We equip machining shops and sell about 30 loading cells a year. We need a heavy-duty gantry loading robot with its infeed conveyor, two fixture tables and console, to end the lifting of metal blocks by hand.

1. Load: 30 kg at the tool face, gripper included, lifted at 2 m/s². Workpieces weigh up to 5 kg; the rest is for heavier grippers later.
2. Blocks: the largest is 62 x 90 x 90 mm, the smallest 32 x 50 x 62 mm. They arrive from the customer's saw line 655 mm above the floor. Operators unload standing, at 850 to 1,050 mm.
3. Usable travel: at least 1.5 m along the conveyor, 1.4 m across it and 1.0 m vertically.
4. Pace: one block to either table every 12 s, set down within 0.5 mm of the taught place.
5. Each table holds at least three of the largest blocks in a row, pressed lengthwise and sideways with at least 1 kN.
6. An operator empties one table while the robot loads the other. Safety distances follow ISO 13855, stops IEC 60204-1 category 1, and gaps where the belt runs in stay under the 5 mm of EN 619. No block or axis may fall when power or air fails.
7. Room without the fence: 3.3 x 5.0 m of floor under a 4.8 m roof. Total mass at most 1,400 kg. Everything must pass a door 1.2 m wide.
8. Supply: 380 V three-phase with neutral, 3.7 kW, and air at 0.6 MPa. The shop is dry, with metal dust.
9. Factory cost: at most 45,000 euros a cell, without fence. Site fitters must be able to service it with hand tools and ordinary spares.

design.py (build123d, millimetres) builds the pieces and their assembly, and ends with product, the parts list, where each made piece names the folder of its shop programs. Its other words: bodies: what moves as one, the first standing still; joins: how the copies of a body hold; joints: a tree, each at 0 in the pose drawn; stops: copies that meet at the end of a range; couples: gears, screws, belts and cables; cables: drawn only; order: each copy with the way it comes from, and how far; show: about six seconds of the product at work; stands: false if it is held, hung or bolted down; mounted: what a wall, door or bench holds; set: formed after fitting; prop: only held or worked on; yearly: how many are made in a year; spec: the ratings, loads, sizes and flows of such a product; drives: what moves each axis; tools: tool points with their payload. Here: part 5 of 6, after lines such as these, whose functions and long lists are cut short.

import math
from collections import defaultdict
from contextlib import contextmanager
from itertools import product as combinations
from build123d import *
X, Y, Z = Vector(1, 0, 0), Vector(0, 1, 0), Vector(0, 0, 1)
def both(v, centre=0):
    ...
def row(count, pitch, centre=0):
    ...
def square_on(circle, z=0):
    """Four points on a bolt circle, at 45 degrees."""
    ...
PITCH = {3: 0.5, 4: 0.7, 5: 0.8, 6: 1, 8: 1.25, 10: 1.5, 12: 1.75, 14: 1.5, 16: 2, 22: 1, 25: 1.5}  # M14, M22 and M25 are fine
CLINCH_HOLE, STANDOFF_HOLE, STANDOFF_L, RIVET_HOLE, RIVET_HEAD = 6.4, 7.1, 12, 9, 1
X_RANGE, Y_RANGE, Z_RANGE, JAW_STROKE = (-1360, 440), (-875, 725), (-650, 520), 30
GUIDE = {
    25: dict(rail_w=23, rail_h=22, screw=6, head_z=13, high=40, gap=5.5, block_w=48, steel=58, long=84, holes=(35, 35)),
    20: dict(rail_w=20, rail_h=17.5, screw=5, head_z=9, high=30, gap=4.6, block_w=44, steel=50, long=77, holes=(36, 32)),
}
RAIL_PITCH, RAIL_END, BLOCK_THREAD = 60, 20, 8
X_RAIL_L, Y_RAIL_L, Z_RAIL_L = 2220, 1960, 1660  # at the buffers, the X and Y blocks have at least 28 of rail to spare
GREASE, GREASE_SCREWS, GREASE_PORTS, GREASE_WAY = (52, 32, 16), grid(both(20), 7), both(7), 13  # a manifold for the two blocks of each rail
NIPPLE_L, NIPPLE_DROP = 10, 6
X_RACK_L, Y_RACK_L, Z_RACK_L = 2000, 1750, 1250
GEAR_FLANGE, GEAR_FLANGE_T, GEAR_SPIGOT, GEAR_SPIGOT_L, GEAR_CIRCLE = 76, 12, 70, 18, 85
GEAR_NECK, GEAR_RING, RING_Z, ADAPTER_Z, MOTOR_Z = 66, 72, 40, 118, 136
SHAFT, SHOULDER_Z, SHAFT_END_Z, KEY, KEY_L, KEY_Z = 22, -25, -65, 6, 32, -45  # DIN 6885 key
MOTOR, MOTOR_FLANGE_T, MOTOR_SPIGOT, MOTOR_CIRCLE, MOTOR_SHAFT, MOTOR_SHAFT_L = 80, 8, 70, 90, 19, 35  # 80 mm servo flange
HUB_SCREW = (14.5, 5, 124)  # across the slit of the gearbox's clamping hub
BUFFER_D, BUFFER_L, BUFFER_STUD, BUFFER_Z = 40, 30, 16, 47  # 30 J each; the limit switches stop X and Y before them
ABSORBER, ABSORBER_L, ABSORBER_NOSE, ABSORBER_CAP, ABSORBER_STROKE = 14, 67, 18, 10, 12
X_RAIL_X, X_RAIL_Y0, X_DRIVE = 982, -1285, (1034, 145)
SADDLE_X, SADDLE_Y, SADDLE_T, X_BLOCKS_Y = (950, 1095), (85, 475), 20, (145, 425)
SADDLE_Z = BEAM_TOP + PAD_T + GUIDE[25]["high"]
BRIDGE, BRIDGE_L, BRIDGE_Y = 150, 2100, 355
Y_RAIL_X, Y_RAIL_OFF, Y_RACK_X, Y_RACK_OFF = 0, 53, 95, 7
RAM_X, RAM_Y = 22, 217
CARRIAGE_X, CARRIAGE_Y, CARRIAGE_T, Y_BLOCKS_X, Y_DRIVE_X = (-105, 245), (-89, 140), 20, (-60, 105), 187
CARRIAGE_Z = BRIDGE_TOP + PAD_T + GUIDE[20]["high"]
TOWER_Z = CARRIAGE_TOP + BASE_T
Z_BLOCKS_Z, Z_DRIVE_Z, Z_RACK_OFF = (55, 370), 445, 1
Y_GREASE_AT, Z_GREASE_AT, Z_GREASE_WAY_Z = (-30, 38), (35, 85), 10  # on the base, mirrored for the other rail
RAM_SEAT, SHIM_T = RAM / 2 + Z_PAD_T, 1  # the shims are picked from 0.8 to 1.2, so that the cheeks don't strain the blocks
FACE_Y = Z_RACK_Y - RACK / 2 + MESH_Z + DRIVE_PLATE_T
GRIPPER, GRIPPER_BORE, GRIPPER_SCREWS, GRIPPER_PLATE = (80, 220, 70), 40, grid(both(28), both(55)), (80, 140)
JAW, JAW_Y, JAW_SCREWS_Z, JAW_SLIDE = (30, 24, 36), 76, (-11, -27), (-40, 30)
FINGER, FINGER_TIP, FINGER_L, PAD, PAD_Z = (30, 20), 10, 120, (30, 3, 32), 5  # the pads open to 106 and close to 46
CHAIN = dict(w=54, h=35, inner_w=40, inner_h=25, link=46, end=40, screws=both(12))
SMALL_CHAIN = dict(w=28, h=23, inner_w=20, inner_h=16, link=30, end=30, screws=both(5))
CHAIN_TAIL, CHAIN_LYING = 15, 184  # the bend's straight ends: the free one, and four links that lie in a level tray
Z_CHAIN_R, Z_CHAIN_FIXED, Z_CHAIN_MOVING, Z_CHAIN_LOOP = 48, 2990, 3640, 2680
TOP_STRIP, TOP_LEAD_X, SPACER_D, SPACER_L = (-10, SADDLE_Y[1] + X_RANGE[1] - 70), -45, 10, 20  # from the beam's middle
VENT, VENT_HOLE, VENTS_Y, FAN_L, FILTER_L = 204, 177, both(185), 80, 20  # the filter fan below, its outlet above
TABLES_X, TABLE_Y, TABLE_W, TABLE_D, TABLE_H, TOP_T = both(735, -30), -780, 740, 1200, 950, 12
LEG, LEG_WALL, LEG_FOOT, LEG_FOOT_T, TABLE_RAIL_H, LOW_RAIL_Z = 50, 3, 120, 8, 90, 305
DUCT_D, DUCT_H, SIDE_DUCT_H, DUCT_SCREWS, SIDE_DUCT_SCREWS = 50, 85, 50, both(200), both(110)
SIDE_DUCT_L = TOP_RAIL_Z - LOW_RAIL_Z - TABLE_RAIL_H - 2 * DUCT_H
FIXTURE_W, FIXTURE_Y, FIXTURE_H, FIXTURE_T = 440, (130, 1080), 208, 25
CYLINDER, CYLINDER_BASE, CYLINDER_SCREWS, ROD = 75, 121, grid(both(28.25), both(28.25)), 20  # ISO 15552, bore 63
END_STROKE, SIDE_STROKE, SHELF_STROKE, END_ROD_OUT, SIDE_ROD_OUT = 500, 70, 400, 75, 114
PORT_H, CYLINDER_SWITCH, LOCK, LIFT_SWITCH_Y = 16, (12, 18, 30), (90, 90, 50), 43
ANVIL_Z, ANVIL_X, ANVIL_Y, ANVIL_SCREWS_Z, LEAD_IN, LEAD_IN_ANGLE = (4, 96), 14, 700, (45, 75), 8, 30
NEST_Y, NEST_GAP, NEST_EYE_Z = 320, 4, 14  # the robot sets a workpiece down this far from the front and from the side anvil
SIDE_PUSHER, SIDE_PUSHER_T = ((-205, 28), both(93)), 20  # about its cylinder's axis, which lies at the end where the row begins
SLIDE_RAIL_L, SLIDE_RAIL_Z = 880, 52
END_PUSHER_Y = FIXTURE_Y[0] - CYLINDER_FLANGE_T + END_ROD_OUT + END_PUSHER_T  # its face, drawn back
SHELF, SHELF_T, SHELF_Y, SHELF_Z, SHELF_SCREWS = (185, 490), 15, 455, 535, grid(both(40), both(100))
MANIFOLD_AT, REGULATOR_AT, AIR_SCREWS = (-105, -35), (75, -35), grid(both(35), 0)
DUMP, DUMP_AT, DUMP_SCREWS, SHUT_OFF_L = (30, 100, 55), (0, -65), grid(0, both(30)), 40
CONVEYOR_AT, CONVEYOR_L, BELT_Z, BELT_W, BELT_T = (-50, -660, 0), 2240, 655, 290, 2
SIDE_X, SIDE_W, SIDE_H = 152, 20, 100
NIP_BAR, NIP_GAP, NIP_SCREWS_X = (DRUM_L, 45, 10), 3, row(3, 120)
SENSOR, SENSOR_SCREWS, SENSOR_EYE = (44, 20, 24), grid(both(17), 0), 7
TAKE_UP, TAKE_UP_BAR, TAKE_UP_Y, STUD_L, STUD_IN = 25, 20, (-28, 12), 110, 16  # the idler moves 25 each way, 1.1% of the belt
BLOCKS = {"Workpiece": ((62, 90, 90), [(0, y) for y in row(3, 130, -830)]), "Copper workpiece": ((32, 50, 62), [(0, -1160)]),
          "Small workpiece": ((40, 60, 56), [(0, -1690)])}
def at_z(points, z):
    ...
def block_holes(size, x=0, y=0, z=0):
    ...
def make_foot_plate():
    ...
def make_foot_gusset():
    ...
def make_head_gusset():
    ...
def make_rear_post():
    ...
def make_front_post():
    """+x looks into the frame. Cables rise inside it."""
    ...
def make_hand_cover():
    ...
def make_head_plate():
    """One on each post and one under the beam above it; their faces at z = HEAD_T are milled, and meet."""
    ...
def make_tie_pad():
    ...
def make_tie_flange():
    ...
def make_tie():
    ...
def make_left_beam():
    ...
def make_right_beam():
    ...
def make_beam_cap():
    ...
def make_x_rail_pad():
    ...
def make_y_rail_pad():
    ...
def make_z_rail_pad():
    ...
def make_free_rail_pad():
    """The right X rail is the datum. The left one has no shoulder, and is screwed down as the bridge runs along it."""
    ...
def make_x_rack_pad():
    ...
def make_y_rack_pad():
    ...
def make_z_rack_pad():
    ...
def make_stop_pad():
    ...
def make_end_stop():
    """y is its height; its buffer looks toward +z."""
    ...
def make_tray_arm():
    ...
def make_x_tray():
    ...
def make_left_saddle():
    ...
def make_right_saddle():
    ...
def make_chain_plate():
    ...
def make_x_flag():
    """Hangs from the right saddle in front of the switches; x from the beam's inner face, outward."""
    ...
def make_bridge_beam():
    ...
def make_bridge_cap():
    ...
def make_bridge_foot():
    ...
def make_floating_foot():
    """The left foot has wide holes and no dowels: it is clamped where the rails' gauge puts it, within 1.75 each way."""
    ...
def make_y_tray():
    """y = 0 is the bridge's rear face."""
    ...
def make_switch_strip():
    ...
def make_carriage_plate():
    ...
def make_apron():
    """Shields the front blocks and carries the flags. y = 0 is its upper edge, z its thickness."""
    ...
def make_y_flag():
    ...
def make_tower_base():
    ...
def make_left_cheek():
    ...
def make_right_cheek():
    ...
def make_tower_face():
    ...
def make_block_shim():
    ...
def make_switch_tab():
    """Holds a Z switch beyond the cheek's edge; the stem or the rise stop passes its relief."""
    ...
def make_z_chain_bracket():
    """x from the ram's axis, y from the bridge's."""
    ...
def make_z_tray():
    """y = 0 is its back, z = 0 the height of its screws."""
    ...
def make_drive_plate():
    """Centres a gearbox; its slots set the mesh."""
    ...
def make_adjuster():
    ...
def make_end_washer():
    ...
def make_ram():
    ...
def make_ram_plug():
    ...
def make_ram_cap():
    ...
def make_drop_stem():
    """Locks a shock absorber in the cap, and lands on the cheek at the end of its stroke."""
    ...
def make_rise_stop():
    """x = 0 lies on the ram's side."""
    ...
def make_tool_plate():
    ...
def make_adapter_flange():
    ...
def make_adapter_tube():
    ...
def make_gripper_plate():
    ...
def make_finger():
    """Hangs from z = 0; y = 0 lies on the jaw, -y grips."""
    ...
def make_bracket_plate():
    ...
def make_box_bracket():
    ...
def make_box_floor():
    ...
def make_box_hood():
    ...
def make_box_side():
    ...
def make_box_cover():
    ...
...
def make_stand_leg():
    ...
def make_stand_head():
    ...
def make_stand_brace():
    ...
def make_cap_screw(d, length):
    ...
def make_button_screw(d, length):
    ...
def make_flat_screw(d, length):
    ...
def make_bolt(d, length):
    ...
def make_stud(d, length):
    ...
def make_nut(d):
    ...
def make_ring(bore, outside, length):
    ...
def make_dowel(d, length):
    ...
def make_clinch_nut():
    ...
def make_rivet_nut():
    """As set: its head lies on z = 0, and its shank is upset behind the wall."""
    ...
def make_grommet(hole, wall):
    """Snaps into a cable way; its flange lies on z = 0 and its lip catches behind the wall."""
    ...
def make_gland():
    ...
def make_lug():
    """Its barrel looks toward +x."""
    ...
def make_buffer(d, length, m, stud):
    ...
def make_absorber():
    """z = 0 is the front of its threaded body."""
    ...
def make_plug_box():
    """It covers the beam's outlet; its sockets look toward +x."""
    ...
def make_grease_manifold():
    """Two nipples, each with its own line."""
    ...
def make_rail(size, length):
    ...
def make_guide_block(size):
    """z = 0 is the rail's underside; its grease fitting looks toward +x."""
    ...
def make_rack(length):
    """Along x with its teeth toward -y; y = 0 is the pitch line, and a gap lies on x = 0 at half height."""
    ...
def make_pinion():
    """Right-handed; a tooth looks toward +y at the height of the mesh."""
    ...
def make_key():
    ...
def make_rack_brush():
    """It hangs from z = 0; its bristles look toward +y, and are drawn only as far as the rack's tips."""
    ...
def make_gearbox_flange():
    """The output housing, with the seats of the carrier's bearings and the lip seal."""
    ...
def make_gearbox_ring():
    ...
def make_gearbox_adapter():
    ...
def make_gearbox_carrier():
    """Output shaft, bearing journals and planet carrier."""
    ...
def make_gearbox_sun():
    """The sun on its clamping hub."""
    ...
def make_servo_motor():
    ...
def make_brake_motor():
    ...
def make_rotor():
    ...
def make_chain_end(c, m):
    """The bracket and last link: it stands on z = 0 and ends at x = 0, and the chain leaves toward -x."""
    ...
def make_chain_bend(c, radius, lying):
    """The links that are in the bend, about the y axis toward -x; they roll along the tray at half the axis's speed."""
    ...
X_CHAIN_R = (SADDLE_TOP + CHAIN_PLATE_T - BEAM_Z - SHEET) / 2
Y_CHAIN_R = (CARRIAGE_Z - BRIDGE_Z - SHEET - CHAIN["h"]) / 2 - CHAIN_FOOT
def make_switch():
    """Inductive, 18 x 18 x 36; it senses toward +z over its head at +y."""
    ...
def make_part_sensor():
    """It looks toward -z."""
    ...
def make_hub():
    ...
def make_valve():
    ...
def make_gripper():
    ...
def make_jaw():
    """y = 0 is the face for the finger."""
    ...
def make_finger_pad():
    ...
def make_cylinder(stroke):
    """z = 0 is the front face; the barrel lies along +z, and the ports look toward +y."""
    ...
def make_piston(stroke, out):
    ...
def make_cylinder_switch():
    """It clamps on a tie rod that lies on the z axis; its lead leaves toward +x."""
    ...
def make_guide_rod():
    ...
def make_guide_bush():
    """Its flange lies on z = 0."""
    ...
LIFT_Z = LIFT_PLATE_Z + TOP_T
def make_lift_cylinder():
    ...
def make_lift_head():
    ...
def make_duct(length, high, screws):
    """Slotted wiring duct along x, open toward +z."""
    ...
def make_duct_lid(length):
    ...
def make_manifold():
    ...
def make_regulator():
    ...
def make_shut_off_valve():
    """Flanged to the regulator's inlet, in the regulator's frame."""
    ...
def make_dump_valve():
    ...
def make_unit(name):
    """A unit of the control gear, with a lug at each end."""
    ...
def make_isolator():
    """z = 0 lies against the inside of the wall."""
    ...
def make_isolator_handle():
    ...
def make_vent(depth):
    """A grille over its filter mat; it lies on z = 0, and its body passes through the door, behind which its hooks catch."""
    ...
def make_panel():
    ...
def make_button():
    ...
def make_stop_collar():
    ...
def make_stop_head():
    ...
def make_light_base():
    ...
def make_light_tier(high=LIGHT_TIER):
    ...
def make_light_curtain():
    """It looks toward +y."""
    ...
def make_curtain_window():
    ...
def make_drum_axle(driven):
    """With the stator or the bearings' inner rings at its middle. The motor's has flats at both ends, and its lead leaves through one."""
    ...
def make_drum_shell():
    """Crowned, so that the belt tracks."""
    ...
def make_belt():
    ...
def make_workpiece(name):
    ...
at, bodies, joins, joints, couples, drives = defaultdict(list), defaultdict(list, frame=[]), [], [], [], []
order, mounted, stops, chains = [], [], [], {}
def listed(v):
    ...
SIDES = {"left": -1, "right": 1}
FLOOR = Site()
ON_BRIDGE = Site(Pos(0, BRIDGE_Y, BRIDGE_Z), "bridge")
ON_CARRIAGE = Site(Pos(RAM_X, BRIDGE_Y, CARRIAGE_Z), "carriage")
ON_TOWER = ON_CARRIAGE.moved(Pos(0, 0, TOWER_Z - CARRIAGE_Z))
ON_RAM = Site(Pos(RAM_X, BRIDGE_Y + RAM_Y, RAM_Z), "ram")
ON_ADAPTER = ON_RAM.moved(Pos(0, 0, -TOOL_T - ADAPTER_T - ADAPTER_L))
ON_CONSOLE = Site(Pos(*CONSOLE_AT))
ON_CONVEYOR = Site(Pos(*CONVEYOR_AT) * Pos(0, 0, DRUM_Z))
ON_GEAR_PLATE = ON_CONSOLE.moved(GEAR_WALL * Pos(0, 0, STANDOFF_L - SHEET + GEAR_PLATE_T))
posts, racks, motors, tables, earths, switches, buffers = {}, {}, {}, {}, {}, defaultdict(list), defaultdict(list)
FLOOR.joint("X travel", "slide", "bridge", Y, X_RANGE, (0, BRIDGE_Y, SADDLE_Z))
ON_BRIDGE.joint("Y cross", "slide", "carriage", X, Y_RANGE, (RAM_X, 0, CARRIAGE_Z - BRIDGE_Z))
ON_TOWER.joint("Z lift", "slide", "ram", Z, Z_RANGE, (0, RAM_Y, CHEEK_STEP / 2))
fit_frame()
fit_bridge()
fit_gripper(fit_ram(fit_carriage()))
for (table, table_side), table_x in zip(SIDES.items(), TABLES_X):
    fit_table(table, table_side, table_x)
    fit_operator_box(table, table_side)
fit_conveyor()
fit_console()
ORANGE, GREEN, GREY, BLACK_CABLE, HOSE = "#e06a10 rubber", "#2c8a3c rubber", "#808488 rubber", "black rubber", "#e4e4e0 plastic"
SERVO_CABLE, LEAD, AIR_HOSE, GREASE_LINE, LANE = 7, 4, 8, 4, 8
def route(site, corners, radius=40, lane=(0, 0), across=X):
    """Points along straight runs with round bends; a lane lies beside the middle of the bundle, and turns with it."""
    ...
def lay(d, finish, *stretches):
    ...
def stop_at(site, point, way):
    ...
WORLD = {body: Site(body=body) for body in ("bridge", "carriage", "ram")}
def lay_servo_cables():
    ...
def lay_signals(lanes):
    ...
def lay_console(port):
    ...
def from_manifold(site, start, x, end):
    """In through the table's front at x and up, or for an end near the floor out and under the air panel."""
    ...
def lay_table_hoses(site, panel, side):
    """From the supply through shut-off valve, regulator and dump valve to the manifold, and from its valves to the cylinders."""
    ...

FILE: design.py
def lay_table_leads(name, site, panel, side):
    """From the manifold's inputs to the cylinder switches, the nest sensor and the pressure switch."""
    (mx, my), (rx, ry), local = MANIFOLD_AT, REGULATOR_AT, Plane(site.place).to_local_coords
    *inputs, last = row(10, 14, mx)

    def tail(switch):
        return [local(switch.point(CYLINDER_SWITCH[0] + out, 0, 0)) for out in (28, 0)]

    ends = []
    for k, (out, end) in enumerate(map(tail, switches[f"{name} end"])):
        ends.append([(out.X + 5 * k, -15, TABLE_H - 60), (out.X + 5 * k, -15, TABLE_H + 25), out, end])
    for k, (out, end) in enumerate(map(tail, switches[f"{name} side"])):
        x = -side * (FIXTURE_W / 2 + 75 + 5 * k)
        ends.append([(x, 110, 790), (x, out.Y, 790), (x, out.Y, TABLE_H), out, end])
    for out, end in map(tail, switches[f"{name} lift"]):
        ends.append([(side * 140, out.Y, out.Z), out, end])
    end = local(switches[f"{name} nest"][0].point(0, 0, SENSOR[2]))
    ends.append([(side * 120, 380, 790), (side * 120, 380, end.Z), (side * 120, end.Y, end.Z), end])
    for k, (x, end) in enumerate(zip(inputs, ends)):
        lay(LEAD, BLACK_CABLE, route(site, from_manifold(site, panel.point(x, my + 55, 15), side * (165 - 5 * k), end), 13))
    lay(LEAD, BLACK_CABLE, route(panel, [(rx - 15, ry + 22, 15), (rx - 15, my + 85, 15), (last, my + 85, 15), (last, my + 55, 15)], 13))


def lay_grease_lines():
    """From each block's fitting to its manifold; each pair of blocks has its fittings facing each other."""
    for side, (k, port) in combinations(both(1), enumerate(GREASE_PORTS)):
        looks, wide = 1 - 2 * k, GREASE[1] / 2
        tip, y, z = X_BLOCKS_Y[k] + looks * (GUIDE[25]["long"] / 2 + NIPPLE_L), sum(X_BLOCKS_Y) / 2 + port, SADDLE_Z - NIPPLE_DROP
        lay(GREASE_LINE, HOSE, route(WORLD["bridge"], [(side * X_RAIL_X, tip, z), (side * X_RAIL_X, y, z), (side * SADDLE_X[0], y, z)], 20))
        reach, top = looks * (GUIDE[20]["long"] / 2 + NIPPLE_L), TOWER_Z - CARRIAGE_Z
        x, y, end = sum(Y_BLOCKS_X) / 2 - 2.5 * looks, side * Y_RAIL_OFF, (side * (Y_GREASE_AT[1] + port), top + GREASE[2] / 2)
        lay(GREASE_LINE, HOSE, route(ON_CARRIAGE, [(Y_BLOCKS_X[k] + reach, y, -NIPPLE_DROP), (x, y, -NIPPLE_DROP), (x, y, top + 40), (2, *end), (Y_GREASE_AT[0] + wide, *end)], 12, across=Y))
        x, z, way = side * (RAM_SEAT + GUIDE[20]["high"] - NIPPLE_DROP), Z_BLOCKS_Z[k] + reach, side * (Z_GREASE_AT[0] + 2.5 * looks)
        bend, low = z + 20 * looks, Z_GREASE_WAY_Z
        lay(GREASE_LINE, HOSE, route(ON_TOWER, [(x, RAM_Y, z), (x, RAM_Y, bend), (x, RAM_Y - 45, bend), (way, RAM_Y - 60, bend - 40), (way, RAM_Y - 60, low), (way, FACE_Y - 2, low)], 12),
            stop_at(ON_TOWER, (side * (Z_GREASE_AT[0] - port), Z_GREASE_AT[1] + wide, low), -Y))


lay_console(lay_signals(lay_servo_cables()))
lay_grease_lines()
for table, table_side in SIDES.items():
    lay_table_hoses(*tables[table], table_side)
    lay_table_leads(table, *tables[table], table_side)

for fixed_side, bend, moving_side, chain, radius, fixed, moving in chains.values():
    for y in both((chain["w"] - chain["h"]) / 2):
        for end_side, tail, end, z in ((fixed_side, CHAIN_LYING if chain is CHAIN else CHAIN_TAIL, fixed, -radius), (moving_side, CHAIN_TAIL, moving, radius)):
            lay(chain["h"], "black plastic", stop_at(bend, (tail, y, z), X), stop_at(end_side, (end - chain["end"], y, z), X))


def copies(name, shape):
    return [place * shape for place in at[name]]


if __name__ == "__main__":
    assembly = Compound(children=[
        *copies("Foot plate", make_foot_plate()),  # Foot plate
        *copies("Front post", make_front_post()),  # Front post
        *copies("Head plate", make_head_plate()),  # Head plate
        *copies("Foot gusset", make_foot_gusset()),  # Foot gusset
        *copies("Head gusset", make_head_gusset()),  # Head gusset
        *copies("Tie pad", make_tie_pad()),  # Tie pad
        *copies("Nut M16", make_nut(16)),  # Nut M16
        *copies("Bolt M16x50", make_bolt(16, 50)),  # Bolt M16x50
        *copies("Grommet 50x6", make_grommet(50, 6)),  # Grommet 50x6
        *copies("Hand cover", make_hand_cover()),  # Hand cover
        *copies("Earth lug", make_lug()),  # Earth lug
        *copies("Toothed washer", make_ring(6.4, 11, 0.7)),  # Toothed washer
        *copies("Screw M6x12", make_cap_screw(6, 12)),  # Screw M6x12
        *copies("Tie", make_tie()),  # Tie
        *copies("Tie flange", make_tie_flange()),  # Tie flange
        *copies("Screw M10x20", make_cap_screw(10, 20)),  # Screw M10x20
        *copies("Rear post", make_rear_post()),  # Rear post
        *copies("Left beam", make_left_beam()),  # Left beam
        *copies("Beam cap", make_beam_cap()),  # Beam cap
        *copies("Tray arm", make_tray_arm()),  # Tray arm
        *copies("Free rail pad", make_free_rail_pad()),  # Free rail pad
        *copies("X rail pad", make_x_rail_pad()),  # X rail pad
        *copies("X rack pad", make_x_rack_pad()),  # X rack pad
        *copies("Stop pad", make_stop_pad()),  # Stop pad
        *copies("Dowel 10x30", make_dowel(10, 30)),  # Dowel 10x30
        *copies("Bolt M12x50", make_bolt(12, 50)),  # Bolt M12x50
        *copies("Washer M12", make_ring(13, 24, 2.5)),  # Washer M12
        *copies("Nut M12", make_nut(12)),  # Nut M12
        *copies("X rail", make_rail(25, X_RAIL_L)),  # X rail
        *copies("Block 25", make_guide_block(25)),  # Block 25
        *copies("Screw M6x20", make_cap_screw(6, 20)),  # Screw M6x20
        *copies("X rack", make_rack(X_RACK_L)),  # X rack
        *copies("Screw M6x25", make_cap_screw(6, 25)),  # Screw M6x25
        *copies("Dowel 6x32", make_dowel(6, 32)),  # Dowel 6x32
        *copies("End stop", make_end_stop()),  # End stop
        *copies("Screw M10x25", make_cap_screw(10, 25)),  # Screw M10x25
        *copies("Buffer", make_buffer(BUFFER_D, BUFFER_L, 8, BUFFER_STUD)),  # Buffer
        *copies("Spacer", make_ring(5.3, SPACER_D, SPACER_L)),  # Spacer
        *copies("Switch strip", make_switch_strip()),  # Switch strip
        *copies("Screw M5x35", make_cap_screw(5, 35)),  # Screw M5x35
        *copies("Screw M5x16", make_cap_screw(5, 16)),  # Screw M5x16
        *copies("Switch", make_switch()),  # Switch
        *copies("Grommet 20x6", make_grommet(20, 6)),  # Grommet 20x6
        *copies("X tray", make_x_tray()),  # X tray
        *copies("Screw M6x10", make_cap_screw(6, 10)),  # Screw M6x10
        *copies("Chain end", make_chain_end(CHAIN, 6)),  # Chain end
        *copies("Flat screw M6x16", make_flat_screw(6, 16)),  # Flat screw M6x16
        *copies("Plug box", make_plug_box()),  # Plug box
        *copies("Right beam", make_right_beam()),  # Right beam
        *copies("Left saddle", make_left_saddle()),  # Left saddle
        *copies("Rack brush", make_rack_brush()),  # Rack brush
        *copies("Grease manifold", make_grease_manifold()),  # Grease manifold
        *copies("Right saddle", make_right_saddle()),  # Right saddle
        *copies("Bridge beam", make_bridge_beam()),  # Bridge beam
        *copies("Bridge cap", make_bridge_cap()),  # Bridge cap
        *copies("Bridge foot", make_bridge_foot()),  # Bridge foot
        *copies("Floating foot", make_floating_foot()),  # Floating foot
        *copies("Y tray", make_y_tray()),  # Y tray
        *copies("Y rack pad", make_y_rack_pad()),  # Y rack pad
        *copies("Y rail pad", make_y_rail_pad()),  # Y rail pad
        *copies("Dowel 8x36", make_dowel(8, 36)),  # Dowel 8x36
        *copies("Washer M10", make_ring(10.5, 20, 2)),  # Washer M10
        *copies("Screw M10x35", make_cap_screw(10, 35)),  # Screw M10x35
        *copies("Y rail", make_rail(20, Y_RAIL_L)),  # Y rail
        *copies("Block 20", make_guide_block(20)),  # Block 20
        *copies("Y rack", make_rack(Y_RACK_L)),  # Y rack
        *copies("Grommet 25x6", make_grommet(25, 6)),  # Grommet 25x6
        *copies("Sensor hub", make_hub()),  # Sensor hub
        *copies("Screw M4x25", make_cap_screw(4, 25)),  # Screw M4x25
        *copies("Gearbox carrier", make_gearbox_carrier()),  # Gearbox carrier
        *copies("Gearbox sun", make_gearbox_sun()),  # Gearbox sun
        *copies("Gearbox flange", make_gearbox_flange()),  # Gearbox flange
        *copies("Gearbox ring", make_gearbox_ring()),  # Gearbox ring
        *copies("Gearbox adapter", make_gearbox_adapter()),  # Gearbox adapter
        *copies("Screw M4x12", make_cap_screw(4, 12)),  # Screw M4x12
        *copies("Drive plate", make_drive_plate()),  # Drive plate
        *copies("Key", make_key()),  # Key
        *copies("Pinion", make_pinion()),  # Pinion
        *copies("End washer", make_end_washer()),  # End washer
        *copies("Button screw M8x20", make_button_screw(8, 20)),  # Button screw M8x20
        *copies("Servo motor", make_servo_motor()),  # Servo motor
        *copies("Rotor", make_rotor()),  # Rotor
        *copies("Washer M6", make_ring(6.4, 12, 1.6)),  # Washer M6
        *copies("Screw M6x35", make_cap_screw(6, 35)),  # Screw M6x35
        *copies("Adjuster", make_adjuster()),  # Adjuster
        *copies("Nut M6", make_nut(6)),  # Nut M6
        *copies("Bolt M6x25", make_bolt(6, 25)),  # Bolt M6x25
        *copies("X flag", make_x_flag()),  # X flag
        *copies("Screw M4x10", make_cap_screw(4, 10)),  # Screw M4x10
        *copies("Chain plate", make_chain_plate()),  # Chain plate
        *copies("X chain bend", make_chain_bend(CHAIN, X_CHAIN_R, CHAIN_LYING)),  # X chain bend
        *copies("Flat screw M6x12", make_flat_screw(6, 12)),  # Flat screw M6x12
        *copies("Y chain bend", make_chain_bend(CHAIN, Y_CHAIN_R, CHAIN_LYING)),  # Y chain bend
        *copies("Carriage plate", make_carriage_plate()),  # Carriage plate
        *copies("Screw M5x20", make_cap_screw(5, 20)),  # Screw M5x20
        *copies("Apron", make_apron()),  # Apron
        *copies("Y flag", make_y_flag()),  # Y flag
        *copies("Tower base", make_tower_base()),  # Tower base
        *copies("Tower face", make_tower_face()),  # Tower face
        *copies("Left cheek", make_left_cheek()),  # Left cheek
        *copies("Right cheek", make_right_cheek()),  # Right cheek
        *copies("Screw M8x45", make_cap_screw(8, 45)),  # Screw M8x45
        *copies("Dowel 8x50", make_dowel(8, 50)),  # Dowel 8x50
        *copies("Ram", make_ram()),  # Ram
        *copies("Ram plug", make_ram_plug()),  # Ram plug
        *copies("Tool plate", make_tool_plate()),  # Tool plate
        *copies("Z rack pad", make_z_rack_pad()),  # Z rack pad
        *copies("Z rail pad", make_z_rail_pad()),  # Z rail pad
        *copies("Z rail", make_rail(20, Z_RAIL_L)),  # Z rail
        *copies("Z rack", make_rack(Z_RACK_L)),  # Z rack
        *copies("Ram cap", make_ram_cap()),  # Ram cap
        *copies("Screw M8x30", make_cap_screw(8, 30)),  # Screw M8x30
        *copies("Block shim", make_block_shim()),  # Block shim
        *copies("Drop stem", make_drop_stem()),  # Drop stem
        *copies("Screw M6x30", make_cap_screw(6, 30)),  # Screw M6x30
        *copies("Z buffer", make_absorber()),  # Z buffer
        *copies("Rise stop", make_rise_stop()),  # Rise stop
        *copies("Screw M6x50", make_cap_screw(6, 50)),  # Screw M6x50
        *copies("Thin nut M14", make_nut(14)),  # Thin nut M14
        *copies("Black gearbox ring", make_gearbox_ring()),  # Black gearbox ring
        *copies("Brake motor", make_brake_motor()),  # Brake motor
        *copies("Braked rotor", make_rotor()),  # Braked rotor
        *copies("Bolt M6x35", make_bolt(6, 35)),  # Bolt M6x35
        *copies("Switch tab", make_switch_tab()),  # Switch tab
        *copies("Screw M3x20", make_cap_screw(3, 20)),  # Screw M3x20
        *copies("Small chain end", make_chain_end(SMALL_CHAIN, 4)),  # Small chain end
        *copies("Flat screw M4x10", make_flat_screw(4, 10)),  # Flat screw M4x10
        *copies("Z chain bend", make_chain_bend(SMALL_CHAIN, Z_CHAIN_R, CHAIN_TAIL)),  # Z chain bend
        *copies("Z chain bracket", make_z_chain_bracket()),  # Z chain bracket
        *copies("Z tray", make_z_tray()),  # Z tray
        *copies("Flat screw M4x12", make_flat_screw(4, 12)),  # Flat screw M4x12
        *copies("Adapter tube", make_adapter_tube()),  # Adapter tube
        *copies("Adapter flange", make_adapter_flange()),  # Adapter flange
        *copies("Gripper plate", make_gripper_plate()),  # Gripper plate
        *copies("Gripper", make_gripper()),  # Gripper
        *copies("Jaw", make_jaw()),  # Jaw
        *copies("Finger", make_finger()),  # Finger
        *copies("Finger pad", make_finger_pad()),  # Finger pad
        *copies("Grommet 25x4", make_grommet(25, 4)),  # Grommet 25x4
        *copies("Gripper valve", make_valve()),  # Gripper valve
        *copies("Screw M4x30", make_cap_screw(4, 30)),  # Screw M4x30
        *copies("Dowel 6x24", make_dowel(6, 24)),  # Dowel 6x24
        *copies("Screw M8x25", make_cap_screw(8, 25)),  # Screw M8x25
        *copies("Leg foot", make_leg_foot()),  # Leg foot
        *copies("Table leg", make_table_leg()),  # Table leg
        *copies("Cross rail", make_cross_rail()),  # Cross rail
        *copies("Air panel", make_air_panel()),  # Air panel
        *copies("Low rail", make_low_rail()),  # Low rail
        *copies("Top rail", make_top_rail()),  # Top rail
        *copies("Curtain arm", make_curtain_arm()),  # Curtain arm
        *copies("Rivet nut", make_rivet_nut()),  # Rivet nut
        *copies("Valve manifold", make_manifold()),  # Valve manifold
        *copies("Dump valve", make_dump_valve()),  # Dump valve
        *copies("Screw M5x12", make_cap_screw(5, 12)),  # Screw M5x12
        *copies("Filter regulator", make_regulator()),  # Filter regulator
        *copies("Shut-off valve", make_shut_off_valve()),  # Shut-off valve
        *copies("Duct", make_duct(TABLE_W - 2 * LEG, DUCT_H, DUCT_SCREWS)),  # Duct
        *copies("Button screw M4x8", make_button_screw(4, 8)),  # Button screw M4x8
        *copies("Duct lid", make_duct_lid(TABLE_W - 2 * LEG)),  # Duct lid

        *copies("Side duct", make_duct(SIDE_DUCT_L, SIDE_DUCT_H, SIDE_DUCT_SCREWS)),  # Side duct
        *copies("Side duct lid", make_duct_lid(SIDE_DUCT_L)),  # Side duct lid
        *copies("Lift plate", make_lift_plate()),  # Lift plate
        *copies("Lift cylinder", make_lift_cylinder()),  # Lift cylinder
        *copies("Lift head", make_lift_head()),  # Lift head
        *copies("Cylinder switch", make_cylinder_switch()),  # Cylinder switch
        *copies("Shelf", make_shelf()),  # Shelf
        *copies("Front top", make_front_top()),  # Front top
        *copies("Rear top", make_rear_top()),  # Rear top
        *copies("Front wall", make_front_wall()),  # Front wall
        *copies("Inner wall", make_inner_wall()),  # Inner wall
        *copies("Outer wall", make_outer_wall()),  # Outer wall
        *copies("Rear wall", make_rear_wall()),  # Rear wall
        *copies("Screw M8x35", make_cap_screw(8, 35)),  # Screw M8x35
        *copies("Side cylinder", make_cylinder(SIDE_STROKE)),  # Side cylinder
        *copies("Side piston", make_piston(SIDE_STROKE, SIDE_ROD_OUT)),  # Side piston
        *copies("Screw M8x40", make_cap_screw(8, 40)),  # Screw M8x40
        *copies("Guide bush", make_guide_bush()),  # Guide bush
        *copies("Guide rod", make_guide_rod()),  # Guide rod
        *copies("Side pusher", make_side_pusher()),  # Side pusher
        *copies("Side anvil", make_side_anvil()),  # Side anvil
        *copies("End anvil", make_end_anvil()),  # End anvil
        *copies("Slide rail", make_rail(20, SLIDE_RAIL_L)),  # Slide rail
        *copies("Pusher slide", make_pusher_slide()),  # Pusher slide
        *copies("End cylinder", make_cylinder(END_STROKE)),  # End cylinder
        *copies("End piston", make_piston(END_STROKE, END_ROD_OUT)),  # End piston
        *copies("Cylinder flange", make_cylinder_flange()),  # Cylinder flange
        *copies("End pusher", make_end_pusher()),  # End pusher
        *copies("Curtain upright", make_curtain_upright()),  # Curtain upright
        *copies("Portal bar", make_portal_bar()),  # Portal bar
        *copies("Button screw M8x40", make_button_screw(8, 40)),  # Button screw M8x40
        *copies("Light curtain", make_light_curtain()),  # Light curtain
        *copies("Curtain window", make_curtain_window()),  # Curtain window
        *copies("Screw M5x55", make_cap_screw(5, 55)),  # Screw M5x55
        *copies("Bracket plate", make_bracket_plate()),  # Bracket plate
        *copies("Box bracket", make_box_bracket()),  # Box bracket
        *copies("Screw M6x16", make_cap_screw(6, 16)),  # Screw M6x16
        *copies("Grommet 25x14", make_grommet(25, 14)),  # Grommet 25x14
        *copies("Box floor", make_box_floor()),  # Box floor
        *copies("Box side", make_box_side()),  # Box side
        *copies("Box hood", make_box_hood()),  # Box hood
        *copies("Clinch nut", make_clinch_nut()),  # Clinch nut
        *copies("Grommet 25x5", make_grommet(25, 5)),  # Grommet 25x5
        *copies("Button", make_button()),  # Button
        *copies("Ring nut", make_ring(22, 28, 8)),  # Ring nut
        *copies("Stop collar", make_stop_collar()),  # Stop collar
        *copies("Stop head", make_stop_head()),  # Stop head
        *copies("Box cover", make_box_cover()),  # Box cover
        *copies("Button screw M5x8", make_button_screw(5, 8)),  # Button screw M5x8
        *copies("Stand leg", make_stand_leg()),  # Stand leg
        *copies("Stand head", make_stand_head()),  # Stand head
        *copies("Stand brace", make_stand_brace()),  # Stand brace
        *copies("Belt bed", make_belt_bed()),  # Belt bed
        *copies("Conveyor side", make_conveyor_side()),  # Conveyor side
        *copies("Screw M5x25", make_cap_screw(5, 25)),  # Screw M5x25
        *copies("Idler axle", make_drum_axle(False)),  # Idler axle
        *copies("Idler shell", make_drum_shell()),  # Idler shell
        *copies("Drum motor axle", make_drum_axle(True)),  # Drum motor axle
        *copies("Drum motor shell", make_drum_shell()),  # Drum motor shell
        *copies("Belt", make_belt()),  # Belt
        *copies("Torque plate", make_torque_plate()),  # Torque plate
        *copies("Take-up block", make_take_up_block()),  # Take-up block
        *copies("Screw M10x55", make_cap_screw(10, 55)),  # Screw M10x55
        *copies("Screw M8x20", make_cap_screw(8, 20)),  # Screw M8x20
        *copies("Tail guard", make_tail_guard()),  # Tail guard
        *copies("Stud M8x110", make_stud(8, STUD_L)),  # Stud M8x110
        *copies("Washer M8", make_ring(8.4, 16, 1.6)),  # Washer M8
        *copies("Nut M8", make_nut(8)),  # Nut M8
        *copies("Belt stop", make_belt_stop()),  # Belt stop
        *copies("Nip bar", make_nip_bar()),  # Nip bar
        *copies("Sensor plate", make_sensor_plate()),  # Sensor plate
        *copies("Part sensor", make_part_sensor()),  # Part sensor
        *copies("Screw M3x30", make_cap_screw(3, 30)),  # Screw M3x30
        *copies("Workpiece", make_workpiece("Workpiece")),  # Workpiece
        *copies("Copper workpiece", make_workpiece("Copper workpiece")),  # Copper workpiece
        *copies("Small workpiece", make_workpiece("Small workpiece")),  # Small workpiece
        *copies("Console shell", make_console_shell()),  # Console shell
        *copies("Console floor", make_console_floor()),  # Console floor
        *copies("Console near side", make_console_near_side()),  # Console near side
        *copies("Console far side", make_console_far_side()),  # Console far side
        *copies("Console front", make_console_front()),  # Console front
        *copies("Standoff", make_ring(5, STANDOFF_HOLE, STANDOFF_L)),  # Standoff
        *copies("Grommet 60x2", make_grommet(60, 2)),  # Grommet 60x2
        *copies("Cable gland", make_gland()),  # Cable gland
        *copies("Gland nut", make_ring(25, 32, 6)),  # Gland nut
        *copies("Isolator", make_isolator()),  # Isolator
        *copies("Isolator handle", make_isolator_handle()),  # Isolator handle
        *copies("Screw M4x16", make_cap_screw(4, 16)),  # Screw M4x16
        *copies("Touch panel", make_panel()),  # Touch panel
        *copies("Screw M4x8", make_cap_screw(4, 8)),  # Screw M4x8
        *copies("Light base", make_light_base()),  # Light base
        *copies("Green light", make_light_tier()),  # Green light
        *copies("Amber light", make_light_tier()),  # Amber light
        *copies("Red light", make_light_tier()),  # Red light
        *copies("Light cap", make_light_tier(26)),  # Light cap
        *copies("Gear plate", make_gear_plate()),  # Gear plate
        *copies("Servo drive", make_unit("Servo drive")),  # Servo drive
        *copies("Motion controller", make_unit("Motion controller")),  # Motion controller
        *copies("Power supply", make_unit("Power supply")),  # Power supply
        *copies("Safety relay", make_unit("Safety relay")),  # Safety relay
        *copies("Circuit protector", make_unit("Circuit protector")),  # Circuit protector
        *copies("Motor starter", make_unit("Motor starter")),  # Motor starter
        *copies("Braking resistor", make_unit("Braking resistor")),  # Braking resistor
        *copies("Contactor", make_unit("Contactor")),  # Contactor
        *copies("Line filter", make_unit("Line filter")),  # Line filter
        *copies("Main breaker", make_unit("Main breaker")),  # Main breaker
        *copies("Button screw M5x12", make_button_screw(5, 12)),  # Button screw M5x12
        *copies("Console door", make_console_door()),  # Console door
        *copies("Filter fan", make_vent(FAN_L)),  # Filter fan
        *copies("Outlet filter", make_vent(FILTER_L)),  # Outlet filter
    ])


# ======== Product ========

STEEL, SHEET_STEEL, GALVANISED = "mild steel S235", "steel DC01", "galvanised steel DX51D"
ALUMINIUM, EXTRUDED = "aluminium 6061-T6", "aluminium 6063-T6"
BLUE, STATION_BLUE, DARK, BLACK = "#1c229c paint", "#1d3a86 paint", "#2c3040 paint", "black paint"
BRIGHT, PLATED, BLACKENED, ANODISED = "steel", "zinc steel", "blackened steel", "aluminium"
BLACK_PLASTIC, GREY_PLASTIC = "black plastic", "#a8a4a2 plastic"
GUIDE_25, GUIDE_20 = "linear ball guide size 25, rail with sealed blocks", "linear ball guide size 20, rail with sealed blocks"
RACK_SET = "helical rack and pinion set, module 2, 20 teeth, hardened and ground"
GEARBOX = "planetary gearbox 10:1, frame 75, 23 N m, with clamping hub"
SERVO = "AC servo motor 230 V 750 W, 2.4 N m, 3000 rpm, with 17-bit absolute encoder"
BRAKE_SERVO = SERVO + " and 24 V holding brake 5 N m"
GRIPPER_UNIT = "pneumatic gripper cylinder, two parallel jaws with rack and pinion, two bores 40, stroke 30 each, closing springs, pressure-holding valve and grip sensor"
LARGE_CHAIN_UNIT, SMALL_CHAIN_UNIT = "energy chain 25 x 40", "energy chain 16 x 20"
LIFT_UNIT = "guided pneumatic cylinder, bore 50, stroke 400, with spring-applied rod lock"
AIR_UNIT = "air service unit G1/4: lockable shut-off and vent valve, filter regulator, gauge and pressure switch"
END_UNIT, SIDE_UNIT = "pneumatic cylinder ISO 15552, bore 63, stroke 500", "pneumatic cylinder ISO 15552, bore 63, stroke 70, extended rod"
STOP_UNIT, LIGHT_UNIT = "emergency stop button 22 mm with guard, two NC contacts", "stack light 24 V 5 W, red, amber and green"
CURTAIN_UNIT = "safety light curtain type 4, resolution 14 mm, 1100 high, 24 V 5 W, sender or receiver"
IDLER_UNIT, DRUM_UNIT = "crowned conveyor roller 80 x 300 on ball bearings", "crowned drum motor 80 x 300, 230 V 85 W, 0.2 m/s"


def made(folder, material, finish):
    return {"folder": folder, "material": material, "finish": finish}


def bought(name, finish, grams, threads=()):
    return {"bought": name, "finish": finish, "grams": grams} | ({"threads": threads} if threads else {})


def grommet(hole, wall):
    return bought(f"rubber grommet for a {hole} mm hole in a {wall} mm wall", "black rubber", round(hole * (wall + 8) / 200, 1)) | {"material": "rubber EPDM"}


def thread(points, out, d, depth, male=False):
    return [{"male": male, "d": d, "pitch": PITCH[d], "from": listed(p), "to": listed(Vector(p) - out * depth)} for p in points]


PANEL_THREAD = thread([(0, 0, 0)], Z, 22, 16, True)
IDLER_THREADS = thread([(0, 0, SIDE_X)], Z, 10, 20) + thread([(0, 0, -SIDE_X)], -Z, 10, 20)

# The cycle: a workpiece from the nip bar to the left fixture's raised shelf. The end clamp pushes it to the end anvil and backs off
# while the side clamp closes, and then clamps too. The front side clamp works only once the row has grown to its cylinder.
WORK_W, WORK_L, _ = BLOCKS["Workpiece"][0]
PICK_Z, GRIP = Z_RANGE[0] + 20, JAW_Y - FINGER[1] - PAD[1] - WORK_L / 2
PICK = {"X travel": CONVEYOR_AT[1] - NIP_BAR[1] - WORK_L / 2 - BRIDGE_Y - RAM_Y, "Y cross": CONVEYOR_AT[0] - RAM_X}
PLACE = {name: {"X travel": TABLE_Y + NEST_Y - BRIDGE_Y - RAM_Y, "Y cross": x + side * (ANVIL_X - NEST_GAP - WORK_W / 2) - RAM_X} for (name, side), x in zip(SIDES.items(), TABLES_X)}
END_CLAMPED, SIDE_CLAMPED = ANVIL_Y - WORK_L - END_PUSHER_Y, FIXTURE_W / 2 - SIDE_ROD_OUT - SIDE_PUSHER_T + ANVIL_X - WORK_W

product = {
    "name": "Heavy-duty gantry loading robot",
    "yearly": 30,
    "pieces": {
        "Foot plate": made("foot_plate", STEEL, BLUE),
        "Front post": made("front_post", STEEL, BLUE),
        "Head plate": made("head_plate", STEEL, BLUE),
        "Foot gusset": made("foot_gusset", STEEL, BLUE),
        "Head gusset": made("head_gusset", STEEL, BLUE),
        "Tie pad": made("tie_pad", STEEL, BLUE),
        "Nut M16": {"bought": "ISO4032 M16"},
        "Bolt M16x50": {"bought": "ISO4017 M16x50"},
        "Grommet 50x6": grommet(50, 6),
        "Hand cover": made("hand_cover", SHEET_STEEL, BLUE),
        "Earth lug": bought("earth ring terminal M6 for 6 mm2", "copper", 4),
        "Toothed washer": bought("toothed lock washer DIN 6797 A 6.4", PLATED, 0.4),
        "Screw M6x12": {"bought": "ISO4762 M6x12"},
        "Tie": made("tie", STEEL, BLUE),
        "Tie flange": made("tie_flange", STEEL, BLUE),
        "Screw M10x20": {"bought": "ISO4762 M10x20"},
        "Rear post": made("rear_post", STEEL, BLUE),
        "Left beam": made("left_beam", STEEL, BLUE),
        "Beam cap": made("beam_cap", STEEL, BLUE),
        "Tray arm": made("tray_arm", STEEL, BLUE),
        "Free rail pad": made("free_rail_pad", STEEL, BLUE),
        "X rail pad": made("x_rail_pad", STEEL, BLUE),
        "X rack pad": made("x_rack_pad", STEEL, BLUE),
        "Stop pad": made("stop_pad", STEEL, BLUE),
        "Dowel 10x30": {"bought": "ISO2338 10x30"},
        "Bolt M12x50": {"bought": "ISO4017 M12x50"},
        "Washer M12": {"bought": "ISO7089 M12"},
        "Nut M12": {"bought": "ISO4032 M12"},
        "X rail": bought(GUIDE_25, BRIGHT, 7120),
        "Block 25": bought(GUIDE_25, BRIGHT, 510, thread(block_holes(25, z=GUIDE[25]["high"]), Z, 6, BLOCK_THREAD)),
        "Screw M6x20": {"bought": "ISO4762 M6x20"},
        "X rack": bought(RACK_SET, BRIGHT, 8200),
        "Screw M6x25": {"bought": "ISO4762 M6x25"},
        "Dowel 6x32": {"bought": "ISO2338 6x32"},
        "End stop": made("end_stop", STEEL, PLATED),
        "Screw M10x25": {"bought": "ISO4762 M10x25"},
        "Buffer": bought("polyurethane buffer 40 x 30 with M8 stud", "#d8c27a plastic", 60, thread([(0, 0, 0)], Z, 8, BUFFER_STUD, True)),
        "Spacer": bought("spacer sleeve for M5, 5.3 x 10 x 20", PLATED, 9),
        "Switch strip": made("switch_strip", ALUMINIUM, ANODISED),
        "Screw M5x35": {"bought": "ISO4762 M5x35"},
        "Screw M5x16": {"bought": "ISO4762 M5x16"},
        "Switch": bought("inductive proximity switch 18 x 18 x 36, 24 V PNP, 8 mm", "#5a1e28 plastic", 25),
        "Grommet 20x6": grommet(20, 6),
        "X tray": made("x_tray", GALVANISED, PLATED),
        "Screw M6x10": {"bought": "ISO4762 M6x10"},
        "Chain end": bought("end bracket for energy chain 25 x 40", BLACK_PLASTIC, 45),
        "Flat screw M6x16": {"bought": "ISO10642 M6x16"},
        "Plug box": bought("plug box with eight bulkhead connectors for power, signals and air", DARK, 600),
        "Right beam": made("right_beam", STEEL, BLUE),
        "Left saddle": made("left_saddle", STEEL, PLATED),
        "Rack brush": bought("rack brush with nylon bristles, holder tapped M5", BLACK_PLASTIC, 20, thread([(0, 0, 0)], Z, 5, 13)),
        "Grease manifold": bought("grease manifold, two nipples DIN 71412 and two outlets for 4 mm tube", ANODISED, 70),
        "Right saddle": made("right_saddle", STEEL, PLATED),
        "Bridge beam": made("bridge_beam", STEEL, BLUE),
        "Bridge cap": made("bridge_cap", STEEL, BLUE),
        "Bridge foot": made("bridge_foot", STEEL, BLUE),
        "Floating foot": made("floating_foot", STEEL, BLUE),
        "Y tray": made("y_tray", SHEET_STEEL, BLUE),
        "Y rack pad": made("y_rack_pad", STEEL, BRIGHT),
        "Y rail pad": made("y_rail_pad", STEEL, BRIGHT),
        "Dowel 8x36": {"bought": "ISO2338 8x36"},
        "Washer M10": {"bought": "ISO7089 M10"},
        "Screw M10x35": {"bought": "ISO4762 M10x35"},
        "Y rail": bought(GUIDE_20, BRIGHT, 4330),
        "Block 20": bought(GUIDE_20, BRIGHT, 300, thread(block_holes(20, z=GUIDE[20]["high"]), Z, 5, BLOCK_THREAD)),
        "Y rack": bought(RACK_SET, BRIGHT, 7200),
        "Grommet 25x6": grommet(25, 6),
        "Sensor hub": bought("fieldbus hub, four M8 ports of two inputs or outputs each, 24 V 2 A", BLACK_PLASTIC, 70),
        "Screw M4x25": {"bought": "ISO4762 M4x25"},
        "Gearbox carrier": bought(GEARBOX, BRIGHT, 1200, thread([(0, 0, SHAFT_END_Z)], -Z, 8, 19)),
        "Gearbox sun": bought(GEARBOX, BRIGHT, 380, thread([(HUB_SCREW[0], -0.75, HUB_SCREW[2])], Y, 4, 11)),
        "Gearbox flange": bought(GEARBOX, BLACK, 450, thread(square_on(GEAR_CIRCLE), -Z, 6, GEAR_FLANGE_T)),
        "Gearbox ring": bought(GEARBOX, BRIGHT, 1100),
        "Gearbox adapter": bought(GEARBOX, BLACK, 220, thread(square_on(MOTOR_CIRCLE, MOTOR_Z), Z, 6, 14)),
        "Screw M4x12": {"bought": "ISO4762 M4x12"},
        "Drive plate": made("drive_plate", STEEL, PLATED),
        "Key": bought("parallel key DIN 6885 A 6 x 6 x 32", BRIGHT, 9),
        "Pinion": bought(RACK_SET, BRIGHT, 290),
        "End washer": made("end_washer", STEEL, BLACKENED),
        "Button screw M8x20": {"bought": "ISO7380 M8x20"},
        "Servo motor": bought(SERVO, BLACK, 1650),
        "Rotor": bought(SERVO, BRIGHT, 550),
        "Washer M6": {"bought": "ISO7089 M6"},
        "Screw M6x35": {"bought": "ISO4762 M6x35"},
        "Adjuster": made("adjuster", STEEL, PLATED),
        "Nut M6": {"bought": "ISO4032 M6"},
        "Bolt M6x25": {"bought": "ISO4017 M6x25"},
        "X flag": made("x_flag", GALVANISED, PLATED),
        "Screw M4x10": {"bought": "ISO4762 M4x10"},
        "Chain plate": made("chain_plate", STEEL, PLATED),
        "X chain bend": bought(LARGE_CHAIN_UNIT, BLACK_PLASTIC, 490),
        "Flat screw M6x12": {"bought": "ISO10642 M6x12"},
        "Y chain bend": bought(LARGE_CHAIN_UNIT, BLACK_PLASTIC, 350),
        "Carriage plate": made("carriage_plate", ALUMINIUM, ANODISED),
        "Screw M5x20": {"bought": "ISO4762 M5x20"},
        "Apron": made("apron", ALUMINIUM, ANODISED),
        "Y flag": made("y_flag", GALVANISED, PLATED),
        "Tower base": made("tower_base", ALUMINIUM, ANODISED),
        "Tower face": made("tower_face", ALUMINIUM, ANODISED),
        "Left cheek": made("left_cheek", ALUMINIUM, ANODISED),
        "Right cheek": made("right_cheek", ALUMINIUM, ANODISED),
        "Screw M8x45": {"bought": "ISO4762 M8x45"},
        "Dowel 8x50": {"bought": "ISO2338 8x50"},
        "Ram": made("ram", STEEL, BLUE),
        "Ram plug": made("ram_plug", STEEL, BLUE),
        "Tool plate": made("tool_plate", STEEL, BLUE),
        "Z rack pad": made("z_rack_pad", STEEL, BLUE),
        "Z rail pad": made("z_rail_pad", STEEL, BLUE),
        "Z rail": bought(GUIDE_20, BRIGHT, 3670),
        "Z rack": bought(RACK_SET, BRIGHT, 5100),
        "Ram cap": made("ram_cap", STEEL, PLATED),
        "Screw M8x30": {"bought": "ISO4762 M8x30"},
        "Block shim": made("block_shim", SHEET_STEEL, BRIGHT),
        "Drop stem": made("drop_stem", STEEL, PLATED),
        "Screw M6x30": {"bought": "ISO4762 M6x30"},
        "Z buffer": bought("hydraulic shock absorber M14 x 1.5, stroke 12, 20 J, with its own end stop", BLACKENED, 65, thread([(0, 0, 0)], Z, ABSORBER, ABSORBER_L, True)),
        "Rise stop": made("rise_stop", STEEL, PLATED),
        "Screw M6x50": {"bought": "ISO4762 M6x50"},
        "Thin nut M14": {"bought": "ISO4035 M14x1.5"},
        "Black gearbox ring": bought(GEARBOX, BLACK, 1100),
        "Brake motor": bought(BRAKE_SERVO, BLACK, 3600),
        "Braked rotor": bought(BRAKE_SERVO, BRIGHT, 600),
        "Bolt M6x35": {"bought": "ISO4017 M6x35"},
        "Switch tab": made("switch_tab", STEEL, PLATED),
        "Screw M3x20": {"bought": "ISO4762 M3x20"},
        "Small chain end": bought("end bracket for energy chain 16 x 20", BLACK_PLASTIC, 12),
        "Flat screw M4x10": {"bought": "ISO10642 M4x10"},
        "Z chain bend": bought(SMALL_CHAIN_UNIT, BLACK_PLASTIC, 55),
        "Z chain bracket": made("z_chain_bracket", STEEL, PLATED),
        "Z tray": made("z_tray", SHEET_STEEL, PLATED),
        "Flat screw M4x12": {"bought": "ISO10642 M4x12"},
        "Adapter tube": made("adapter_tube", STEEL, DARK),
        "Adapter flange": made("adapter_flange", STEEL, DARK),
        "Gripper plate": made("gripper_plate", STEEL, DARK),
        "Gripper": bought(GRIPPER_UNIT, DARK, 3000, thread(at_z(GRIPPER_SCREWS, GRIPPER[2]), Z, 8, 16)),
        "Jaw": bought(GRIPPER_UNIT, BRIGHT, 680),
        "Finger": made("finger", STEEL, BLACKENED),
        "Finger pad": bought("polyurethane grip pad 30 x 32 x 3", "black rubber", 3),
        "Grommet 25x4": grommet(25, 4),
        "Gripper valve": bought("bistable solenoid valve 5/2, G1/4, 24 V 2 W", BLACK_PLASTIC, 130),
        "Screw M4x30": {"bought": "ISO4762 M4x30"},
        "Dowel 6x24": {"bought": "ISO2338 6x24"},
        "Screw M8x25": {"bought": "ISO4762 M8x25"},
        "Leg foot": made("leg_foot", STEEL, STATION_BLUE),
        "Table leg": made("table_leg", STEEL, STATION_BLUE),
        "Cross rail": made("cross_rail", STEEL, STATION_BLUE),
        "Air panel": made("air_panel", STEEL, STATION_BLUE),
        "Low rail": made("low_rail", STEEL, STATION_BLUE),
        "Top rail": made("top_rail", STEEL, STATION_BLUE),
        "Curtain arm": made("curtain_arm", STEEL, STATION_BLUE),
        "Rivet nut": bought("steel rivet nut M6 with flat head", PLATED, 4, thread([(0, 0, -6)], Z, 6, 9)) | {"set": True},
        "Valve manifold": bought("fieldbus valve manifold, four 5/3 exhaust-centre valves, three of them on double pilot-check plates with manual release, "
                                 "one 3/2 and a spare, 16 inputs, 24 V 12 W", "#b9a89a paint", 1950, thread(AIR_SCREWS, -Z, 5, 12)),
        "Dump valve": bought("safety dump valve G1/2, two channels with feedback, soft start and silencer, 24 V 4 W", BLACK, 650, thread(DUMP_SCREWS, -Z, 5, 12)),
        "Screw M5x12": {"bought": "ISO4762 M5x12"},
        "Filter regulator": bought(AIR_UNIT, BLACK, 600, thread(AIR_SCREWS, -Z, 5, 12)),
        "Shut-off valve": bought(AIR_UNIT, "#2a7fd0 plastic", 120),
        "Duct": bought("slotted wiring duct 50 x 85 with lid", GREY_PLASTIC, 340),
        "Button screw M4x8": {"bought": "ISO7380 M4x8"},
        "Duct lid": bought("slotted wiring duct 50 x 85 with lid", GREY_PLASTIC, 90),
        "Side duct": bought("slotted wiring duct 50 x 50 with lid", GREY_PLASTIC, 120),
        "Side duct lid": bought("slotted wiring duct 50 x 50 with lid", GREY_PLASTIC, 45),
        "Lift plate": made("lift_plate", ALUMINIUM, ANODISED),
        "Lift cylinder": bought(LIFT_UNIT, ANODISED, 8300),
        "Lift head": bought(LIFT_UNIT, BRIGHT, 7500, thread(at_z(SHELF_SCREWS, SHELF_Z - LIFT_Z), Z, 6, 15)),
        "Cylinder switch": bought("magnetic cylinder switch with tie-rod clip, 24 V PNP", BLACK_PLASTIC, 15),
        "Shelf": made("shelf", ALUMINIUM, ANODISED),
        "Front top": made("front_top", ALUMINIUM, ANODISED),
        "Rear top": made("rear_top", ALUMINIUM, ANODISED),
        "Front wall": made("front_wall", ALUMINIUM, ANODISED),
        "Inner wall": made("inner_wall", ALUMINIUM, ANODISED),
        "Outer wall": made("outer_wall", ALUMINIUM, ANODISED),
        "Rear wall": made("rear_wall", ALUMINIUM, ANODISED),
        "Screw M8x35": {"bought": "ISO4762 M8x35"},
        "Side cylinder": bought(SIDE_UNIT, ANODISED, 1500, thread(CYLINDER_SCREWS, -Z, 8, 18)),
        "Side piston": bought(SIDE_UNIT, BRIGHT, 780, thread([(0, 0, -SIDE_ROD_OUT)], -Z, 10, 18)),
        "Screw M8x40": {"bought": "ISO4762 M8x40"},
        "Guide bush": bought("flanged bronze guide bush with graphite plugs, 25 x 35 x 80", "brass", 390),
        "Guide rod": bought("hardened and ground guide shaft 25 h6 x 160, one end tapped M10", BRIGHT, 600, thread([(0, 0, 0)], -Z, 10, 20)),
        "Side pusher": made("side_pusher", ALUMINIUM, ANODISED),
        "Side anvil": made("side_anvil", ALUMINIUM, ANODISED),
        "End anvil": made("end_anvil", ALUMINIUM, ANODISED),
        "Slide rail": bought(GUIDE_20, BRIGHT, 1950),
        "Pusher slide": made("pusher_slide", ALUMINIUM, ANODISED),
        "End cylinder": bought(END_UNIT, ANODISED, 3300, thread(CYLINDER_SCREWS, -Z, 8, 18)),
        "End piston": bought(END_UNIT, BRIGHT, 1800, thread([(0, 0, -END_ROD_OUT)], -Z, 10, 18)),
        "Cylinder flange": made("cylinder_flange", STEEL, PLATED),
        "End pusher": made("end_pusher", STEEL, PLATED),
        "Curtain upright": made("curtain_upright", EXTRUDED, ANODISED),
        "Portal bar": made("portal_bar", ALUMINIUM, ANODISED),
        "Button screw M8x40": {"bought": "ISO7380 M8x40"},
        "Light curtain": bought(CURTAIN_UNIT, "#d98a3a paint", 1500),
        "Curtain window": bought(CURTAIN_UNIT, BLACK_PLASTIC, 40),
        "Screw M5x55": {"bought": "ISO4762 M5x55"},
        "Bracket plate": made("bracket_plate", STEEL, STATION_BLUE),
        "Box bracket": made("box_bracket", SHEET_STEEL, STATION_BLUE),
        "Screw M6x16": {"bought": "ISO4762 M6x16"},
        "Grommet 25x14": grommet(25, 14),
        "Box floor": made("box_floor", SHEET_STEEL, STATION_BLUE),
        "Box side": made("box_side", SHEET_STEEL, STATION_BLUE),
        "Box hood": made("box_hood", SHEET_STEEL, STATION_BLUE),
        "Clinch nut": {"bought": "CLINCH M5"},
        "Grommet 25x5": grommet(25, 5),
        "Button": bought("push button 22 mm, 24 V", "#1f8a3c plastic", 40, PANEL_THREAD),
        "Ring nut": bought("ring nut M22 x 1", BLACK_PLASTIC, 3, thread([(0, 0, 8)], Z, 22, 8)),
        "Stop collar": bought(STOP_UNIT, "#e8b923 plastic", 60, PANEL_THREAD),
        "Stop head": bought(STOP_UNIT, "#c0281e plastic", 12),
        "Box cover": made("box_cover", SHEET_STEEL, STATION_BLUE),
        "Button screw M5x8": {"bought": "ISO7380 M5x8"},
        "Stand leg": made("stand_leg", STEEL, STATION_BLUE),
        "Stand head": made("stand_head", STEEL, STATION_BLUE),
        "Stand brace": made("stand_brace", STEEL, STATION_BLUE),
        "Belt bed": made("belt_bed", GALVANISED, PLATED),
        "Conveyor side": made("conveyor_side", EXTRUDED, ANODISED),
        "Screw M5x25": {"bought": "ISO4762 M5x25"},
        "Idler axle": bought(IDLER_UNIT, BRIGHT, 1100, IDLER_THREADS),
        "Idler shell": bought(IDLER_UNIT, BRIGHT, 2300),
        "Drum motor axle": bought(DRUM_UNIT, BRIGHT, 3300),
        "Drum motor shell": bought(DRUM_UNIT, BRIGHT, 2300),
        "Belt": bought("endless PVC conveyor belt 290 x 2", "#3a3634 plastic", 2950),
        "Torque plate": made("torque_plate", STEEL, PLATED),
        "Take-up block": made("take_up_block", ALUMINIUM, ANODISED),
        "Screw M10x55": {"bought": "ISO4762 M10x55"},
        "Screw M8x20": {"bought": "ISO4762 M8x20"},
        "Tail guard": made("tail_guard", GALVANISED, PLATED),
        "Stud M8x110": {"bought": "ROD M8x110"},
        "Washer M8": {"bought": "ISO7089 M8"},
        "Nut M8": {"bought": "ISO4032 M8"},
        "Belt stop": made("belt_stop", ALUMINIUM, ANODISED),
